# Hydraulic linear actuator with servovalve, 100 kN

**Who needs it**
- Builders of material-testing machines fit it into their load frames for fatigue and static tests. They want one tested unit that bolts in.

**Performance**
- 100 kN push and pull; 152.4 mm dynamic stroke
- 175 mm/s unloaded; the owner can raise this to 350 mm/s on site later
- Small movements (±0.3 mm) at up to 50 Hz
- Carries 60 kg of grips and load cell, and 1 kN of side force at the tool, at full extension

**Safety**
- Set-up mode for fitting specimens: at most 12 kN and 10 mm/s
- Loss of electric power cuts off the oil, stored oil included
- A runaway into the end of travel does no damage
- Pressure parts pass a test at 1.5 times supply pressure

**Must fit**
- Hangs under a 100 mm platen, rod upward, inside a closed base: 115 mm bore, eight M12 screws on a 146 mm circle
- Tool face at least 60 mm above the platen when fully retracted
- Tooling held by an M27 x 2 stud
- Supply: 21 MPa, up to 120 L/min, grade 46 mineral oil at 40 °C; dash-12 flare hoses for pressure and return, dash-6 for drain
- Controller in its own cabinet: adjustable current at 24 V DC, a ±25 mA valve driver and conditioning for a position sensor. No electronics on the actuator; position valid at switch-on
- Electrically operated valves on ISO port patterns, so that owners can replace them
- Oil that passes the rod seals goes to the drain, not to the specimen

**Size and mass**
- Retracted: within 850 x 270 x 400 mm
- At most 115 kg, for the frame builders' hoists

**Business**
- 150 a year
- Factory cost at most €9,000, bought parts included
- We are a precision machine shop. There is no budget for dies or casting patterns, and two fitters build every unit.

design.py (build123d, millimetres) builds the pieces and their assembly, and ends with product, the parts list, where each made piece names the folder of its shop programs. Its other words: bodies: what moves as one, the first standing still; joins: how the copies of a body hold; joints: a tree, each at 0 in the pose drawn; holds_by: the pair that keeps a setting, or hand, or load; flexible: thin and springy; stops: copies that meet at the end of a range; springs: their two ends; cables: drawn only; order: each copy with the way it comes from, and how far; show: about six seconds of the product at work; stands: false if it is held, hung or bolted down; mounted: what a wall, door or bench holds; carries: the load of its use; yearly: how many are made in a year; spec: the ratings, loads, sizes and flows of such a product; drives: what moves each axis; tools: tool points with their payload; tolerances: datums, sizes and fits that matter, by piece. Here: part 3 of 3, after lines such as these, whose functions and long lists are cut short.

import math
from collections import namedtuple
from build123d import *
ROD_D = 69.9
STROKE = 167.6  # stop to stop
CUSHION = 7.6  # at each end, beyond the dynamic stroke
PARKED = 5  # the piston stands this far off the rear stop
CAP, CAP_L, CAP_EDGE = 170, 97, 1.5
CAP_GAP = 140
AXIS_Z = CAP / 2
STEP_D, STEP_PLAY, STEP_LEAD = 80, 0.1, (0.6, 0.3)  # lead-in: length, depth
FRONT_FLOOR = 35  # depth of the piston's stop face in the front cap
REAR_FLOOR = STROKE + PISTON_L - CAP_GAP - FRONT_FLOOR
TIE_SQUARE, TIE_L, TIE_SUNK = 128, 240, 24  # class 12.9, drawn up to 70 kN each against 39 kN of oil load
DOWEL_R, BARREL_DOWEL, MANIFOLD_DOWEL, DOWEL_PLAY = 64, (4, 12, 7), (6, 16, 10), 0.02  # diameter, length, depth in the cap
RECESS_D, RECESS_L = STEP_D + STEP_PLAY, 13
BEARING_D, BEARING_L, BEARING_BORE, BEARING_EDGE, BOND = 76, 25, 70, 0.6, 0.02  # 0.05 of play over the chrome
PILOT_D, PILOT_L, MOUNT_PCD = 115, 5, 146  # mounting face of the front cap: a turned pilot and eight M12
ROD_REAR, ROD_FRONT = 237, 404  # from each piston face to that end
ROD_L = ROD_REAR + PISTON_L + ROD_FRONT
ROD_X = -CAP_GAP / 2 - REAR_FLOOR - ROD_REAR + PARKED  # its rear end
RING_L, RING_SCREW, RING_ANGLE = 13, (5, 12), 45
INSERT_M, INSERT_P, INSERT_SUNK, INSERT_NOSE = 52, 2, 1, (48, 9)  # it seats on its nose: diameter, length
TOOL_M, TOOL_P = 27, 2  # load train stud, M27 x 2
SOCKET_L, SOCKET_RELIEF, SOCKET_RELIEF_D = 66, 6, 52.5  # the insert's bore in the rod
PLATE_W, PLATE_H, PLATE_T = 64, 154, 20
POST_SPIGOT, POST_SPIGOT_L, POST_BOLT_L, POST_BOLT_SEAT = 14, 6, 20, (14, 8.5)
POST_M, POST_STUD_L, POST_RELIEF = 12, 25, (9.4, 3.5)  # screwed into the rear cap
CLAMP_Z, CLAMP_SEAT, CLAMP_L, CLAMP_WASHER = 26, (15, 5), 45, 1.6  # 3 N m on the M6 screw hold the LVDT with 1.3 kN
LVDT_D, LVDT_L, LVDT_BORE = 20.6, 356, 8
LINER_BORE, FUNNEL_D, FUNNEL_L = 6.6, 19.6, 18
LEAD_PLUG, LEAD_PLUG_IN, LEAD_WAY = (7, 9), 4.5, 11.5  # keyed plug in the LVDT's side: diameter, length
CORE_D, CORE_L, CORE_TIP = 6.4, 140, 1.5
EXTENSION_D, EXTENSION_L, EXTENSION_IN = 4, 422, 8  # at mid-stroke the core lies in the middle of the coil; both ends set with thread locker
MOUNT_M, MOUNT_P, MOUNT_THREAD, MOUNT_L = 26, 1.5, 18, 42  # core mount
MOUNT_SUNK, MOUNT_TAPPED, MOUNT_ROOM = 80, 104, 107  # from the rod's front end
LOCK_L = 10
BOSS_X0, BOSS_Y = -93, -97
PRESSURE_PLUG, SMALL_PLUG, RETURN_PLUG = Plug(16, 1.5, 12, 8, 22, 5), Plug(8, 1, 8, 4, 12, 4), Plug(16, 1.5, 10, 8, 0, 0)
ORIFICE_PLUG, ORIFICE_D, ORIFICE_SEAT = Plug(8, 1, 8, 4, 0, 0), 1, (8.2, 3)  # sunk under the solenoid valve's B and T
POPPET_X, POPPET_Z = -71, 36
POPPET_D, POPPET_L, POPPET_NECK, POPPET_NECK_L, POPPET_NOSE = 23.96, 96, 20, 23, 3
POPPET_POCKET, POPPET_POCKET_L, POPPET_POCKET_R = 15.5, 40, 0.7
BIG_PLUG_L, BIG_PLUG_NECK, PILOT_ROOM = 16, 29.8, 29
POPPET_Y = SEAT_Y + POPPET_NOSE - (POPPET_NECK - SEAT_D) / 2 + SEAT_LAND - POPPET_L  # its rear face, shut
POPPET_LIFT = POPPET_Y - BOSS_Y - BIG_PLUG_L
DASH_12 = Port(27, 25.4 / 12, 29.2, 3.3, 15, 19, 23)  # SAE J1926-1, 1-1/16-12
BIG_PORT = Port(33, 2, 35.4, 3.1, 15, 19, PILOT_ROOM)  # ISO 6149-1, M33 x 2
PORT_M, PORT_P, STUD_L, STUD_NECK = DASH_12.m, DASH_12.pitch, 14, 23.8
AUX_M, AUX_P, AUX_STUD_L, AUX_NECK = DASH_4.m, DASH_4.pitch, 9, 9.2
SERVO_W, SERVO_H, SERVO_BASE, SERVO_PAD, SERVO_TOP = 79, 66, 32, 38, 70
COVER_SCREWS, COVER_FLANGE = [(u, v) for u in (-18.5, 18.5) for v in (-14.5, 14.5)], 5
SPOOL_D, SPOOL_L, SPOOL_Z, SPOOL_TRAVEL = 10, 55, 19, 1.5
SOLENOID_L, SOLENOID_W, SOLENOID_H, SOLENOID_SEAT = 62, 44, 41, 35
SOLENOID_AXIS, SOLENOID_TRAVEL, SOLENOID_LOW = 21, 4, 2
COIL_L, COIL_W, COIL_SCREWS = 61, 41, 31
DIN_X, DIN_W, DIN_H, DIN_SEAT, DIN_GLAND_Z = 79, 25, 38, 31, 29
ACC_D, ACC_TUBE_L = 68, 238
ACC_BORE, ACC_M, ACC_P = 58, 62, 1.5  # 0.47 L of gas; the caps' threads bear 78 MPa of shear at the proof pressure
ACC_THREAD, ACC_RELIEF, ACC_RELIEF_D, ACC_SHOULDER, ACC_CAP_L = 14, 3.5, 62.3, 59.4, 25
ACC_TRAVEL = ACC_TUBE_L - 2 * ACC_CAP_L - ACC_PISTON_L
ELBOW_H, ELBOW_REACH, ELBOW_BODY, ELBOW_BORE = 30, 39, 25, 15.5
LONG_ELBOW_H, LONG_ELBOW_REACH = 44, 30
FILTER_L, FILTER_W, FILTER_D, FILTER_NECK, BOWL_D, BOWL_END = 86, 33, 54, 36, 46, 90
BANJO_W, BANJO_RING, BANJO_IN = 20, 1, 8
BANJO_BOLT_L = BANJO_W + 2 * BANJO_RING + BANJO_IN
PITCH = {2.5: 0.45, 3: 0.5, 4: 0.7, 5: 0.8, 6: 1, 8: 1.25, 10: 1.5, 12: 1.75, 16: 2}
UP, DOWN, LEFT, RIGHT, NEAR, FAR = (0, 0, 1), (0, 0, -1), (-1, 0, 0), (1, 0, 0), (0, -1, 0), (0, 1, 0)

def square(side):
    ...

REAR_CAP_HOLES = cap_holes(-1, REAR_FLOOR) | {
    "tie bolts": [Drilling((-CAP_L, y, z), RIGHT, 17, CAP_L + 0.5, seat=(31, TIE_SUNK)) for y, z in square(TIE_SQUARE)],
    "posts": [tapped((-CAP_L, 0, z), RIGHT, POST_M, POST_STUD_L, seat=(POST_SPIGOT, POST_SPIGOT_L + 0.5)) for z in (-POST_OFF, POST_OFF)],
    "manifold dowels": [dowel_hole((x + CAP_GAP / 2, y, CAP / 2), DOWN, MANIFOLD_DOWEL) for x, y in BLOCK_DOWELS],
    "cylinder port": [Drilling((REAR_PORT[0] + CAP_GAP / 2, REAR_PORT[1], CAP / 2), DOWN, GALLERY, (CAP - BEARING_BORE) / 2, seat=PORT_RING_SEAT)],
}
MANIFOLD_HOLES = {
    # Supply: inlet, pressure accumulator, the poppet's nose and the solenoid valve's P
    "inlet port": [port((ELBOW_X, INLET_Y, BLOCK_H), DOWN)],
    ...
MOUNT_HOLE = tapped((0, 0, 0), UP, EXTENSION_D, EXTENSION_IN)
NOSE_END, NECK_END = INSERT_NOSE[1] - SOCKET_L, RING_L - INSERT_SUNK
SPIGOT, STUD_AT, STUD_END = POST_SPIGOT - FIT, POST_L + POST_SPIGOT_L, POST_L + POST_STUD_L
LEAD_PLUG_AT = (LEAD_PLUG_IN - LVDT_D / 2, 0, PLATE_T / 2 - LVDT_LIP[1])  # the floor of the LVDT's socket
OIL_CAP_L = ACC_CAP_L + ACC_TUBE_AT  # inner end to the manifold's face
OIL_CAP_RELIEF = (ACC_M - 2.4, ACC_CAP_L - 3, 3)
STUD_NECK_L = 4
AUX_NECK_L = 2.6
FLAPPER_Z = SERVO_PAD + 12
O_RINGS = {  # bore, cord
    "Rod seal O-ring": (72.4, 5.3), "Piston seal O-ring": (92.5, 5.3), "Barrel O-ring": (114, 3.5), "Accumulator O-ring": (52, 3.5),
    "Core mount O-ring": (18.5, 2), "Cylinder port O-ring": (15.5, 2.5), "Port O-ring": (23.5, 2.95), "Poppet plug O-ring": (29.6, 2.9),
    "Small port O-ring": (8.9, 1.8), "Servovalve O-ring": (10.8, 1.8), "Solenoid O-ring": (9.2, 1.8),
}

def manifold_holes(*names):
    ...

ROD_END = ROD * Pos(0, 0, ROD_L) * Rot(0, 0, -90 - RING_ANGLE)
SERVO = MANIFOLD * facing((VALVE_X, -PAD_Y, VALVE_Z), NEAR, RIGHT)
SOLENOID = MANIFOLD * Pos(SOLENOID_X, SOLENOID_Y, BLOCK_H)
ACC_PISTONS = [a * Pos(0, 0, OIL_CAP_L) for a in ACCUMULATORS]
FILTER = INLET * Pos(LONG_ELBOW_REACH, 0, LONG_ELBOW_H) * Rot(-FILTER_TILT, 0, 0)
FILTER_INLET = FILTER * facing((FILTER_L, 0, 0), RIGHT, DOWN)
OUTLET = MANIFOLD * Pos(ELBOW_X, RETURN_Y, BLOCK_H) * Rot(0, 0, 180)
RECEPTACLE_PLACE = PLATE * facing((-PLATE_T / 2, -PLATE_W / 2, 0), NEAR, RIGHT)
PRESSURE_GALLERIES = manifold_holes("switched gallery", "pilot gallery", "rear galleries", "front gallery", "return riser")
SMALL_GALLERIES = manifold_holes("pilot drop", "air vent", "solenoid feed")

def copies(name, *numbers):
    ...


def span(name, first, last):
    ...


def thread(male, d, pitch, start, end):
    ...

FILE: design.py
def tapped_threads(holes):
    return [thread(False, *h.thread[:2], *(Vector(h.at) + Vector(h.way) * depth for depth in (h.port.deep if h.port else h.seat[1] if h.seat else 0, h.thread[2]))) for h in holes]


def plug_thread(size):
    return thread(True, size.m, size.pitch, 0, -size.length)


def made(folder, material, finish, *threads):
    return {"folder": folder, "material": material, "finish": finish} | ({"threads": list(threads)} if threads else {})


def bought(name, material, finish, grams, *threads):
    return {"bought": name, "material": material, "finish": finish, "grams": grams} | ({"threads": list(threads)} if threads else {})


def screw(name, finish="blackened steel"):
    return {"bought": name, "finish": finish}


def put(*names, way, travel=40):
    return {"put": list(names), "from": list(way), "travel": travel}


def sprung_in(*names):
    """Seal rings are stretched or folded into their closed grooves; "opened" stands for that"""
    return {"put": list(names), "in_place": "opened"}


def group(name, first, *steps):
    return {"group": name, "steps": [{"put": first if isinstance(first, list) else [first]}, *steps]}


def way_of(place, direction):
    return list(Plane(place).from_local_coords(Vector(direction)) - place.position)


def point_of(place, point):
    return list(Plane(place).from_local_coords(Vector(point)))


def lvdt_lead(start):
    """From the receptacle to the LVDT's plug, with two turns of slack, so that the receptacle hangs aside while the plug is pushed in."""
    def at(t):
        radius, angle = 2.3 + 2.6 * math.sin(math.pi * t) - 0.5 * t, math.radians(start) + 4 * math.pi * t - 2 * math.sin(2 * math.pi * t)
        return Vector(radius * math.cos(angle), radius * math.sin(angle), -7 - t * (PLATE_W / 2 - 7 + LEAD_PLUG_AT[0] - LEAD_PLUG[1]))

    return [["cylinder", point_of(RECEPTACLE_PLACE, at(k / 16)), way_of(RECEPTACLE_PLACE, (at((k + 0.1) / 16) - at((k - 0.1) / 16)).normalized())] for k in range(17)]


def ringed(fitting, *o_rings):
    """A fitting gets its O-rings on its necks before it is screwed in."""
    return group(fitting, fitting, sprung_in(*o_rings))


def cap_steps(n, outward):
    inward = tuple(-v for v in outward)
    return [put(f"Barrel dowel-{n}", way=inward), put(f"Rod bearing-{n}", way=inward, travel=90), sprung_in(f"Rod seal O-ring-{n}"), sprung_in(f"Rod seal-{n}"),
            put(f"Low-pressure seal-{n}", way=outward),
            group(f"retainer {n}", f"Seal retainer-{n}", sprung_in(f"Wiper-{n}")), put(f"@retainer {n}", way=outward),
            put(*span("Retainer screw", 6 * n - 5, 6 * n), way=outward, travel=50)]


def piston_rings(n):
    """What an accumulator's piston wears: two backup rings, the seal between them, and two guide rings."""
    return [copies("Accumulator backup ring", 2 * n + 3, 2 * n + 4), copies("Accumulator seal", n), copies("Guide ring", 2 * n - 1, 2 * n)]


def accumulator_steps(n):
    return [*(group(f"{cap} cap {n}", f"Accumulator {cap} cap-{n}", sprung_in(f"Accumulator backup ring-{k}"), sprung_in(f"Accumulator O-ring-{k}")) for cap, k in (("oil", n), ("gas", n + 2))),
            group(f"piston {n}", f"Accumulator piston-{n}", *(sprung_in(*names) for names in piston_rings(n))),
            group(f"gas valve {n}", [f"Gas valve-{n}", f"Gas valve cap-{n}"], sprung_in(f"Small port O-ring-{n}")),
            group(f"accumulator {n}", f"Accumulator tube-{n}", put(f"@oil cap {n}", way=RIGHT), put(f"Lock pin-{n}", way=DOWN), put(f"@piston {n}", way=LEFT, travel=ACC_TUBE_L),
                  put(f"@gas cap {n}", way=LEFT), put(f"@gas valve {n}", way=LEFT), sprung_in(f"Port O-ring-{n}")),
            put(f"@accumulator {n}", way=LEFT)]


SERVOVALVE = "two-stage nozzle-flapper servovalve 57 L/min, 210 bar, 25 mA, ISO 10372-04-04"
SOLENOID_VALVE = "proportional pressure-reducing solenoid valve ISO 4401-03, four ports, 315 bar, 24 V 0.72 A"
DIN_PLUG = "valve plug EN 175301-803 A with three-pin MS receptacle"
FILTER_UNIT = "in-line pressure filter 10 micron with check valve, SAE dash-12, 350 bar"
LVDT = "LVDT position sensor with PTFE bore liner, 85 mm each way, 3 V 10 kHz"
GAS_VALVE = "nitrogen charging valve with cap, 7/16-20 O-ring stud, 350 bar"
STEEL, ALLOY, ALUMINIUM, PLATED, BLACK = "steel C45", "alloy steel 42CrMo4", "aluminium 6061-T6", "zinc steel", "black paint"
STUD_THREAD = thread(True, PORT_M, PORT_P, -STUD_NECK_L, -STUD_L)
SMALL_STUD_THREAD = thread(True, AUX_M, AUX_P, -AUX_NECK_L, -AUX_STUD_L)
SERVO_PARTS = ["Servovalve body-1", "Servovalve spool-1", "Servovalve cover-1", "Servovalve receptacle-1", "Torque motor-1", *span("Torque motor coil", 1, 2), "Flapper-1"]
SOLENOID_PARTS = ["Solenoid valve body-1", "Solenoid spool-1", "Solenoid valve plate-1", "Solenoid coil-1", "Solenoid nut-1"]
TOOL_POINT = [ROD_X + ROD_L + RING_L, 0, AXIS_Z]
INLET_POINT = point_of(FILTER_INLET, (ELBOW_REACH - 4, 0, ELBOW_H))
OUTLET_POINT = point_of(OUTLET, (ELBOW_REACH - 4, 0, ELBOW_H))
RUNNING = {"solenoid": -SOLENOID_TRAVEL, "poppet": POPPET_LIFT}
RETRACTED, MIDDLE, EXTENDED = -PARKED, STROKE / 2 - PARKED, STROKE - PARKED

product = {
    "name": "Servo-hydraulic test actuator, 100 kN",
    "yearly": 150,
    "pieces": {
        "Rear cap": made("rear_cap", STEEL, BLACK, *tapped_threads(REAR_CAP_HOLES["posts"])),
        "Front cap": made("front_cap", STEEL, BLACK),
        "Barrel": made("barrel", "structural steel S355", BLACK),
        "Rod bearing": made("rod_bearing", "phenolic laminate", "brown plastic"),
        "Seal retainer": made("seal_retainer", STEEL, "blackened steel"),
        "Piston rod": made("piston_rod", ALLOY, "chrome", thread(False, INSERT_M, INSERT_P, ROD_L, ROD_L - SOCKET_L + SOCKET_RELIEF),
                           thread(False, MOUNT_M, MOUNT_P, ROD_L - SOCKET_L, ROD_L - MOUNT_TAPPED)),
        "Rod insert": made("rod_insert", ALLOY, "blackened steel", thread(True, INSERT_M, INSERT_P, -INSERT_SUNK, NOSE_END), thread(False, TOOL_M, TOOL_P, NECK_END, -SOCKET_L)),
        "Thrust ring": made("thrust_ring", ALLOY, PLATED),
        "Core mount": made("core_mount", "stainless steel 303", "stainless steel", thread(True, MOUNT_M, MOUNT_P, MOUNT_L, MOUNT_L - MOUNT_THREAD), *tapped_threads([MOUNT_HOLE])),
        "Core extension": made("core_extension", "stainless steel 304", "stainless steel",
                               *(thread(True, EXTENSION_D, PITCH[EXTENSION_D], z, z + EXTENSION_IN + 2) for z in (0, EXTENSION_L - EXTENSION_IN - 2))),
        "Rear plate": made("rear_plate", ALUMINIUM, "aluminium"),
        "Post": made("post", STEEL, PLATED, thread(True, POST_M, PITCH[POST_M], STUD_END, STUD_AT + POST_RELIEF[1])),
        "Manifold": made("manifold", STEEL, BLACK, *tapped_threads(manifold_holes("pressure accumulator port", "return accumulator port"))),
        "Poppet": made("poppet", "case-hardening steel 16MnCr5", "steel"),
        "Poppet seat": made("poppet_seat", "case-hardening steel 16MnCr5", "steel"),
        "Poppet spring": made("poppet_spring", "spring steel", "steel"),
        "Blanking plate": made("blanking_plate", STEEL, "blackened steel"),
        "Accumulator tube": made("accumulator_tube", ALLOY, BLACK, *(thread(False, ACC_M, ACC_P, z, z + ACC_THREAD - ACC_RELIEF) for z in (0, ACC_TUBE_L - ACC_THREAD + ACC_RELIEF))),
        "Accumulator oil cap": made("oil_cap", ALLOY, "blackened steel", thread(True, ACC_M, ACC_P, ACC_CAP_L - ACC_THREAD + 1, OIL_CAP_RELIEF[1]),
                                    thread(True, PORT_M, PORT_P, OIL_CAP_L + STUD_L, OIL_CAP_L + STUD_NECK_L)),
        "Accumulator gas cap": made("gas_cap", ALLOY, "blackened steel", thread(True, ACC_M, ACC_P, ACC_CAP_L, ACC_CAP_L - ACC_THREAD)),
        "Accumulator piston": made("accumulator_piston", ALUMINIUM, "aluminium"),
        "Valve guard": made("valve_guard", "steel DC01", BLACK),
        "Near post guard": made("near_post_guard", "steel DC01", BLACK),
        "Far post guard": made("far_post_guard", "steel DC01", BLACK),
        "Drain tube": made("drain_tube", "mild steel S235", PLATED),
        "Nameplate": made("nameplate", "aluminium 5052-H32", "aluminium"),
        "Type plate": made("type_plate", "aluminium 5052-H32", "aluminium"),
        "Servovalve body": bought(SERVOVALVE, "aluminium", "#2b2e3c paint", 520, *(thread(False, 3, 0.5, (x, y, SERVO_PAD), (x, y, SERVO_PAD - 7)) for x, y in COVER_SCREWS)),
        "Servovalve spool": bought(SERVOVALVE, "hardened stainless steel", "steel", 18),
        "Servovalve cover": bought(SERVOVALVE, "aluminium", "#2b2e3c paint", 70),
        "Servovalve receptacle": bought(SERVOVALVE, "aluminium", "#3a3d35 paint", 15),
        "Torque motor": bought(SERVOVALVE, "steel", "steel", 45),
        "Torque motor coil": bought(SERVOVALVE, "copper", "copper", 6),
        "Flapper": bought(SERVOVALVE, "spring steel", "steel", 4),
        "Solenoid valve body": bought(SOLENOID_VALVE, "cast iron", "#33363c paint", 730,
                                      *(thread(False, 4, 0.7, (SOLENOID_L / 2, y, SOLENOID_AXIS + z), (SOLENOID_L / 2 - 5.5, y, SOLENOID_AXIS + z)) for y, z in square(COIL_SCREWS))),
        "Solenoid spool": bought(SOLENOID_VALVE, "hardened steel", "steel", 12),
        "Solenoid valve plate": bought(SOLENOID_VALVE, "aluminium", "#1487d0 paint", 7),
        "Solenoid coil": bought(SOLENOID_VALVE, "steel", PLATED, 620, thread(False, 3, 0.5, (DIN_X, 0, SOLENOID_AXIS + COIL_W / 2), (DIN_X, 0, SOLENOID_AXIS + COIL_W / 2 - 6)),
                                thread(True, 14, 1, (SOLENOID_L / 2 + COIL_L + 5, 0, SOLENOID_AXIS), (SOLENOID_L / 2 + COIL_L + 24, 0, SOLENOID_AXIS))),
        "Solenoid nut": bought(SOLENOID_VALVE, "PA6", "black plastic", 8, thread(False, 14, 1, 0, 13)),
        "Solenoid plug": bought(DIN_PLUG, "PA6", "black plastic", 25, thread(False, 12, 1.5, (-26, 0, DIN_GLAND_Z), (-16, 0, DIN_GLAND_Z))),
        "Solenoid receptacle": bought(DIN_PLUG, "aluminium", "stainless steel", 10, thread(True, 12, 1.5, 0, -8)),
        "Filter head": bought(FILTER_UNIT, "aluminium", "#c6c188 paint", 270, thread(False, PORT_M, PORT_P, (DASH_12.deep, 0, 0), (DASH_12.tapped, 0, 0)),
                              thread(False, PORT_M, PORT_P, (FILTER_L - DASH_12.deep, 0, 0), (FILTER_L - DASH_12.tapped, 0, 0)),
                              thread(False, 42, 1.5, (FILTER_L / 2, 0, -FILTER_NECK), (FILTER_L / 2, 0, 14 - FILTER_NECK))),
        "Filter bowl": bought(FILTER_UNIT, "steel", "brass", 320, thread(True, 42, 1.5, -FILTER_NECK, 10 - FILTER_NECK)),
        "Filter element": bought(FILTER_UNIT, "stainless steel", "stainless steel", 50),
        "Check valve": bought(FILTER_UNIT, "steel", "steel", 9),
        "LVDT coil": bought(LVDT, "stainless steel", "stainless steel", 430),
        "LVDT liner": bought(LVDT, "PTFE", "white plastic", 20),
        "LVDT plug": bought("keyed miniature plug, four crimp sockets, 7 x 9", "PA6", "black plastic", 0.5),
        "LVDT core": bought(LVDT, "nickel-iron", "steel", 35, thread(False, EXTENSION_D, PITCH[EXTENSION_D], CORE_L, CORE_L - EXTENSION_IN - 2)),
        "LVDT receptacle": bought("box receptacle MIL-DTL-26482 8-4P, four pins", "aluminium", "#3a3d35 paint", 7),
        "Gas valve": bought(GAS_VALVE, "steel", PLATED, 16, SMALL_STUD_THREAD, thread(True, 7.7, 0.8, 10, 20)),
        "Gas valve cap": bought(GAS_VALVE, "brass", "yellow paint", 4, thread(False, 7.7, 0.8, 12, 20)),
        "Elbow": bought("adjustable elbow SAE J514, dash-12 flare to dash-12 O-ring stud, 350 bar", "steel", PLATED, 230, STUD_THREAD),
        "Long elbow": bought("adjustable elbow SAE J514, dash-12 O-ring stud at both ends, 350 bar", "steel", PLATED, 320, STUD_THREAD,
                             thread(True, PORT_M, PORT_P, (LONG_ELBOW_REACH + STUD_NECK_L, 0, LONG_ELBOW_H), (LONG_ELBOW_REACH + STUD_L, 0, LONG_ELBOW_H))),
        "Auxiliary elbow": bought("adjustable elbow SAE J514, dash-4, with cap, 350 bar", "steel", PLATED, 35, SMALL_STUD_THREAD),
        "Bleed valve": bought("needle valve cartridge, 7/16-20 O-ring stud, 350 bar", "steel", PLATED, 30, SMALL_STUD_THREAD),
        "Drain tee": bought("banjo tee for M10x1, 6 mm cutting ring and dash-6 flare", "steel", PLATED, 60),
        "Drain banjo": bought("banjo for M10x1, 6 mm cutting ring", "steel", PLATED, 38),
        "Banjo bolt": bought("hollow screw M10x1 x 30", "steel", PLATED, 20, thread(True, 10, 1, BANJO_IN + 3 - BANJO_BOLT_L, -BANJO_BOLT_L)),
        "Sealing ring": bought("flat sealing ring DIN 7603 10 x 14 x 1, copper, for M10", "copper, annealed", "copper", 0.64),

        "Poppet plug": bought("hollow hexagon plug ISO 6149 M33x2, 400 bar", "steel", "#a39c80 paint", 130, thread(True, BIG_PORT.m, BIG_PORT.pitch, -4, -BIG_PLUG_L)),
        "Gallery plug": bought("screw plug ISO 9974 M16x1.5 with captive NBR seal, 400 bar", "steel", "blackened steel", 30, plug_thread(PRESSURE_PLUG)),
        "Small plug": bought("screw plug ISO 9974 M8x1 with captive NBR seal, 400 bar", "steel", "blackened steel", 6, plug_thread(SMALL_PLUG)),
        "Return plug": bought("taper screw plug DIN906 M16x1.5, steel, hexagon socket 8", "mild steel S235", "blackened steel", 12.3,
                              plug_thread(RETURN_PLUG) | {"taper": "1:16"}),  # set with liquid sealant: 100 bar
        "Locking screw": bought("hollow locking screw M26x1.5 x 10", "steel", "blackened steel", 30, thread(True, MOUNT_M, MOUNT_P, 0, -LOCK_L)),
        "Orifice plug": bought(f"orifice plug M8x1 taper, {ORIFICE_D} mm bore, hexagon socket 4", "steel", "blackened steel", 2.3, plug_thread(ORIFICE_PLUG) | {"taper": "1:16"}),
        "Lock pin": bought("slotted spring pin ISO 8752 5 x 20, heavy duty, 17.54 kN", "spring steel", "blackened steel", 1.82),
        "Accumulator seal": bought("X-ring 52 x 3.5, nitrile", "rubber NBR", "black rubber", 2),
        "Accumulator backup ring": bought("split PTFE backup ring 52.2 x 58 x 1.4", "PTFE", "white plastic", 1.5) | {"flexible": True},
        "Guide ring": bought("split guide ring for pistons, bronze-filled PTFE, 58 x 1.5 x 4.8", "PTFE", "#6b5a3a plastic", 4) | {"flexible": True},
        "Rod seal": bought("PTFE cap ring for rods, 69.9 x 1.5 x 5.5, 350 bar", "PTFE", "#6b5a3a plastic", 5) | {"flexible": True},
        "Piston seal": bought("PTFE cap ring for pistons, 105.3 x 1.5 x 5.5, 350 bar", "PTFE", "#6b5a3a plastic", 7) | {"flexible": True},
        "Backup ring": bought("split PTFE backup ring 114.4 x 120 x 1.5", "PTFE", "white plastic", 3) | {"flexible": True},
        "Low-pressure seal": bought("rod U-cup 70 x 78 x 5.5, nitrile", "rubber NBR", "black rubber", 5),
        "Wiper": bought("rod wiper 70 x 78 x 4, nitrile", "rubber NBR", "black rubber", 4),
        **{name: {"bought": f"ORING {bore}x{cord}", "material": "rubber NBR"} for name, (bore, cord) in O_RINGS.items()},
        "Tie bolt": screw(f"ISO4762 M16x{TIE_L}"), "Tie washer": screw("ISO7089 M16"), "Retainer screw": screw("ISO10642 M5x16"),
        "Post bolt": screw(f"ISO4762 M8x{POST_BOLT_L}"), "Ring screw": screw("ISO4026 M{}x{}".format(*RING_SCREW)),
        "Barrel dowel": screw("ISO2338 {}x{}".format(*BARREL_DOWEL), "steel"), "Manifold dowel": screw("ISO2338 {}x{}".format(*MANIFOLD_DOWEL), "steel"),
        "Clamp screw": screw(f"ISO4017 M6x{CLAMP_L}", PLATED), "Clamp washer": screw("ISO7089 M6", PLATED),
        "Receptacle screw": screw("ISO7045 M2.5x6", PLATED), "Manifold screw": screw("ISO4762 M8x110"), "Foot screw": screw("ISO4762 M8x16"),
        "Servovalve screw": screw("ISO4762 M8x45"), "Blanking screw": screw("ISO4762 M8x40"), "Solenoid screw": screw("ISO4762 M5x45"),
        "Cover screw": screw("ISO4762 M3x10"), "Coil screw": screw("ISO4762 M4x65", PLATED),
        "Plug screw": screw("ISO7045 M3x35", PLATED), "Guard screw": screw("ISO7045 M4x6"),
        "Nameplate pin": bought("grooved pin 2 x 5, round head, steel, ISO 8746", "mild steel", PLATED, 0.18),
        "Type plate pin": bought("grooved pin 2 x 4, round head, steel, ISO 8746", "mild steel", PLATED, 0.15),
    },
    "tolerances": {
        "Rear cap": {"features": [{"at": [-REAR_FLOOR - RECESS_L / 2, RECESS_D / 2, 0], "size": "H7"}]},
        "Front cap": {"features": [{"at": [FRONT_FLOOR + RECESS_L / 2, RECESS_D / 2, 0], "size": "H7"}]},
        "Rod bearing": {"features": [{"at": [BEARING_BORE / 2, 0, BEARING_L / 2], "size": "H7"}]},
        "Piston rod": {"features": [{"at": [ROD_D / 2, 0, z], "size": "h6", "ra": 0.2} for z in (ROD_REAR / 2, ROD_L - ROD_FRONT / 2)]},
    },
    "bodies": {
        "cylinder": ["Rear cap-1"],
        "rod": ["Piston rod-1", "Piston seal-1", "Piston seal O-ring-1", "Rod insert-1", "Thrust ring-1", *span("Ring screw", 1, 2), "Core mount-1", "Core mount O-ring-1",
                "Locking screw-1", "Core extension-1", "LVDT core-1"],
        "servovalve spool": ["Servovalve spool-1"],
        "solenoid spool": ["Solenoid spool-1"],
        "poppet": ["Poppet-1"],
        "pressure piston": sum(piston_rings(1), ["Accumulator piston-1"]),
        "return piston": sum(piston_rings(2), ["Accumulator piston-2"]),
    },
    "joins": [
        ["Rod bearing-1", "Rear cap-1", "glue"], ["Rod bearing-2", "Front cap-1", "glue"], ["LVDT coil-1", "Rear plate-1", "clamp"], ["LVDT plug-1", "LVDT coil-1", "press"],
        ["Barrel dowel-1", "Rear cap-1", "press"], ["Barrel dowel-2", "Front cap-1", "press"], *([pin, "Rear cap-1", "press"] for pin in span("Manifold dowel", 1, 2)),
        ["Poppet seat-1", "Manifold-1", "press"], *([f"Lock pin-{n}", f"Accumulator oil cap-{n}", "press"] for n in (1, 2)),
        ["Drain tube-1", "Drain tee-1", "crimp"], ["Drain tube-1", "Drain banjo-1", "crimp"],  # cutting rings under union nuts
        *([pin, "Solenoid valve body-1", "press"] for pin in span("Nameplate pin", 1, 2)),
        *([pin, "Front cap-1", "press"] for pin in span("Nameplate pin", 3, 6)), *([pin, "Manifold-1", "press"] for pin in span("Type plate pin", 1, 4)),
        # Inside the bought servovalve its own small screws and potting hold these
        ["Torque motor-1", "Servovalve body-1", "press"], ["Flapper-1", "Torque motor-1", "press"], ["Servovalve receptacle-1", "Servovalve cover-1", "press"],
        *([coil, "Torque motor-1", "glue"] for coil in span("Torque motor coil", 1, 2)),
    ],
    "joints": [
        {"name": "stroke", "type": "slide", "on": "cylinder", "moves": "rod", "at": [0, 0, AXIS_Z], "axis": list(RIGHT), "range": [RETRACTED, EXTENDED]},
        {"name": "spool", "type": "slide", "on": "cylinder", "moves": "servovalve spool", "at": point_of(SERVO, (0, 0, SPOOL_Z)), "axis": list(DOWN),
         "range": [-SPOOL_TRAVEL, SPOOL_TRAVEL], "holds_by": "load"},
        {"name": "solenoid", "type": "slide", "on": "cylinder", "moves": "solenoid spool", "at": point_of(SOLENOID, (0, 0, SOLENOID_AXIS)), "axis": list(RIGHT),
         "range": [-SOLENOID_TRAVEL, 0], "holds_by": "load"},
        {"name": "poppet", "type": "slide", "on": "cylinder", "moves": "poppet", "at": [POPPET_X, POPPET_Y + POPPET_L / 2, CAP + POPPET_Z], "axis": list(NEAR), "range": [0, POPPET_LIFT]},
        *({"name": f"{name} accumulator", "type": "slide", "on": "cylinder", "moves": f"{name} piston", "at": list(place.position), "axis": list(LEFT),
           "range": [0, ACC_TRAVEL], "holds_by": "load"} for name, place in zip(("pressure", "return"), ACC_PISTONS)),
    ],
    "stops": [
        {"joint": "stroke", "at": RETRACTED, "between": ["Piston rod-1", "Rear cap-1"]}, {"joint": "stroke", "at": EXTENDED, "between": ["Piston rod-1", "Front cap-1"]},
        {"joint": "poppet", "at": 0, "between": ["Poppet-1", "Poppet seat-1"]}, {"joint": "poppet", "at": POPPET_LIFT, "between": ["Poppet-1", "Poppet plug-1"]},
        *({"joint": f"{name} accumulator", "at": at, "between": [f"Accumulator piston-{n}", f"Accumulator {cap} cap-{n}"]}
          for n, name in ((1, "pressure"), (2, "return")) for at, cap in ((0, "oil"), (ACC_TRAVEL, "gas"))),
    ],
    "springs": [{"copy": "Poppet spring-1", "from": ["cylinder", [POPPET_X, BOSS_Y + BIG_PLUG_L, CAP + POPPET_Z]], "to": ["poppet", [POPPET_X, POPPET_Y + POPPET_POCKET_L, CAP + POPPET_Z]]}],
    # 48.7 cm2 at 21 MPa give 102 kN; 57 L/min give 195 mm/s
    "drives": [{"joint": "stroke", "by": ["Barrel-1", "Piston rod-1"], "rated": 100000, "peak": 102000, "speed": 195, "brake": False}],
    # The rod carries a load cell and a grip; the 100 kN of its work act along the axis, on the oil behind the piston
    "tools": [{"on": "Rod insert-1", "at": TOOL_POINT, "payload_kg": 60}],
    "carries": [{"on": ["Thrust ring-1"], "newtons": 100000, "way": list(LEFT)}, {"on": ["Rod insert-1"], "newtons": 100000, "way": list(RIGHT)}],
    # It is bolted under a load frame's platen, whose base must enclose the rear frame: there the rod closes on the plate to 9 mm
    "mounted": ["Front cap-1"], "stands": False,
    # The controller stands in its own cabinet, and its three cables end at the unit's receptacles.
    #   24 V DC current driver, 0.17 A for low and a ramp to 0.72 A for high, through the emergency stop: solenoid receptacle, pins A and B, to the solenoid coil; without it the poppet shuts off the oil
    #   valve driver, +-25 mA: servovalve receptacle, pins A-B and C-D, to the two torque motor coils
    #   LVDT conditioner, 3 V at 10 kHz, 20 mA: LVDT receptacle, pins A-B to the primary, C-D from the two secondaries in series opposition
    "cables": [
        *({"d": 0.7, "finish": f"{colour} plastic", "through": lvdt_lead(45 + 90 * k)} for k, colour in enumerate(("red", "black", "blue", "green"))),
        *({"d": 0.8, "finish": f"{colour} plastic", "through": [["cylinder", point_of(SERVO, (x, -28, SERVO_TOP - 13 + z)), list(UP)],
                                                                ["cylinder", point_of(SERVO, (x, -11, FLAPPER_Z + 2 * z)), list(UP)]]}
          for colour, (x, z) in zip(("red", "green", "yellow", "blue"), square(4.4))),
    ],
    "order": [
        {"put": ["Rear cap-1"]},
        *cap_steps(1, LEFT),
        group("barrel", "Barrel-1", sprung_in(*span("Backup ring", 1, 2)), sprung_in(*span("Barrel O-ring", 1, 2))),
        put("@barrel", way=RIGHT),
        group("rod", "Piston rod-1", sprung_in("Piston seal O-ring-1"), sprung_in("Piston seal-1")),
        put("@rod", way=RIGHT, travel=460),
        group("front cap", "Front cap-1", *cap_steps(2, RIGHT), put("Gallery plug-1", way=RIGHT), put("Gallery plug-2", way=DOWN), put("Small plug-1", way=UP)),
        put("@front cap", way=RIGHT, travel=290),
        put(*span("Tie washer", 1, 4), way=LEFT), put(*span("Tie bolt", 1, 4), way=LEFT, travel=TIE_L + 30),
        put(*span("Post", 1, 2), way=LEFT),
        # The core goes in before the coil: with the rod retracted its tip lies at the rod's rear end, where the liner's funnel picks it up
        group("core", "Core mount-1", sprung_in("Core mount O-ring-1"), put("Core extension-1", way=LEFT), put("LVDT core-1", way=LEFT)),
        put("@core", way=RIGHT, travel=ROD_L + 10),
        group("rear plate", "Rear plate-1", put("LVDT coil-1", "LVDT liner-1", way=RIGHT), put("Clamp washer-1", way=NEAR), put("Clamp screw-1", way=NEAR, travel=60),
              put("LVDT plug-1", way=NEAR), put("LVDT receptacle-1", way=NEAR), put(*span("Receptacle screw", 1, 4), way=NEAR)),
        put("@rear plate", way=LEFT, travel=LVDT_L + FUNNEL_L), put(*span("Post bolt", 1, 2), way=LEFT),
        put("Near post guard-1", way=NEAR), put("Far post guard-1", way=FAR), put(*copies("Guard screw", 3, 5), way=UP), put(*copies("Guard screw", 4, 6), way=DOWN),
        put("Locking screw-1", way=RIGHT, travel=90), put("Rod insert-1", way=RIGHT, travel=75), put("Thrust ring-1", way=RIGHT),
        put("Ring screw-1", way=way_of(ROD_END, RIGHT)), put("Ring screw-2", way=way_of(ROD_END, LEFT)),
        ringed("Poppet plug-1", "Poppet plug O-ring-1"), ringed("Bleed valve-1", "Small port O-ring-4"), ringed("Bleed valve-2", "Small port O-ring-5"),
        group("manifold", "Manifold-1",
              *(put(f"{name}-{n}", way=-Vector(h.way), travel=35) for name, holes, first in (("Gallery plug", PRESSURE_GALLERIES, 3), ("Small plug", SMALL_GALLERIES, 2),
                                                                                            ("Return plug", MANIFOLD_HOLES["return galleries"], 1)) for n, h in enumerate(holes, first)),
              put(*span("Orifice plug", 1, 2), way=UP), put("Poppet seat-1", way=NEAR, travel=140), put("Poppet-1", way=NEAR, travel=130), put("Poppet spring-1", way=NEAR, travel=80),
              put("@Poppet plug-1", way=NEAR), put("@Bleed valve-1", way=UP, travel=50), put("@Bleed valve-2", way=RIGHT, travel=50), put("Type plate-1", way=UP), put(*span("Type plate pin", 1, 4), way=UP)),
        put(*span("Manifold dowel", 1, 2), *span("Cylinder port O-ring", 1, 2), way=UP), put("@manifold", way=UP),
        put(*span("Manifold screw", 1, 2), *span("Foot screw", 1, 2), way=UP, travel=125),
        ringed("Long elbow-1", *copies("Port O-ring", 3, 5)), ringed("Elbow-1", "Port O-ring-6"), ringed("Elbow-2", "Port O-ring-4"), ringed("Auxiliary elbow-1", "Small port O-ring-3"),
        put("@Long elbow-1", way=UP), put("@Elbow-2", way=UP), put("@Auxiliary elbow-1", way=NEAR),
        group("filter", ["Filter head-1", "Filter bowl-1", "Filter element-1", "Check valve-1"], put("@Elbow-1", way=way_of(FILTER, RIGHT))),
        put("@filter", way=way_of(FILTER, RIGHT)),
        *accumulator_steps(1), *accumulator_steps(2),
        put("Valve guard-1", way=LEFT), put(*span("Guard screw", 1, 2), way=LEFT),
        group("drain line", "Drain tube-1", put("Drain tee-1", way=LEFT), put("Drain banjo-1", way=RIGHT)),
        put(*span("Sealing ring", 1, 2), way=FAR), put("@drain line", way=FAR), put(*span("Sealing ring", 3, 4), way=FAR), put(*span("Banjo bolt", 1, 2), way=FAR),
        # The two valves come with their own small screws and pins already fitted
        group("servovalve", SERVO_PARTS, put(*span("Cover screw", 1, 4), way=NEAR), put(*span("Servovalve O-ring", 1, 4), way=FAR)),
        put("@servovalve", way=NEAR), put(*span("Servovalve screw", 1, 4), way=NEAR, travel=60),
        group("blanking plate", "Blanking plate-1", put(*span("Servovalve O-ring", 5, 8), way=NEAR)),
        put("@blanking plate", way=FAR), put(*span("Blanking screw", 1, 4), way=FAR, travel=50),
        group("solenoid valve", SOLENOID_PARTS, put(*span("Coil screw", 1, 4), way=RIGHT, travel=70), put(*span("Nameplate pin", 1, 2), way=UP),
              put(*span("Solenoid O-ring", 1, 4), way=DOWN)),
        put("@solenoid valve", way=UP), put(*span("Solenoid screw", 1, 4), way=UP, travel=60),
        put("Solenoid plug-1", "Solenoid receptacle-1", way=UP), put("Plug screw-1", way=UP, travel=50),
        put("Nameplate-1", way=NEAR), put(*span("Nameplate pin", 3, 6), way=NEAR),
    ],
    "show": [
        {"move": {"solenoid": -SOLENOID_LOW, "pressure accumulator": 105}, "seconds": 0.3},
        {"move": RUNNING | {"return accumulator": 30}, "seconds": 0.3},
        {"move": {"spool": SPOOL_TRAVEL, "stroke": MIDDLE}, "seconds": 0.8},
        *({"move": {"spool": s * SPOOL_TRAVEL, "stroke": MIDDLE + s * 30}, "seconds": 0.5} for s in (1, -1, 1, -1)),
        {"move": {"spool": SPOOL_TRAVEL, "stroke": EXTENDED - CUSHION}, "seconds": 1},
        {"move": {"spool": -SPOOL_TRAVEL, "stroke": 0}, "seconds": 1.4},
        {"move": {"spool": 0, "solenoid": 0, "poppet": 0, "pressure accumulator": 0, "return accumulator": 0}, "seconds": 0.5},
    ],
    "spec": {
        "grams": 100000,
        "volts": 24,
        "mates": [["Rod insert-1", "M27x2"], ["Front cap-1", f"PCD {MOUNT_PCD}"]],
        "work": [{"drive": "stroke", "by": "fluid", "out": "stroke", "travel": STROKE, "newtons": 100000, "rated": 102000}],
        "loads": [{"in": name, "bar": 210} for name in ("Barrel-1", "Accumulator tube-1")],
        "flows": [
            {"of": "oil", "bar": 210, "in": INLET_POINT, "out": [-CAP_GAP / 2, 0, AXIS_Z + STEP_D / 2],
             "open": RUNNING | {"spool": SPOOL_TRAVEL, "stroke": MIDDLE}, "shut": {"solenoid": 0, "poppet": 0, "spool": SPOOL_TRAVEL, "stroke": MIDDLE}},
            {"of": "oil", "bar": 210, "in": [CAP_GAP / 2, 0, AXIS_Z + STEP_D / 2], "out": OUTLET_POINT,
             "open": RUNNING | {"spool": SPOOL_TRAVEL, "stroke": MIDDLE}, "shut": RUNNING | {"spool": 0, "stroke": MIDDLE}},
        ],
    },
}
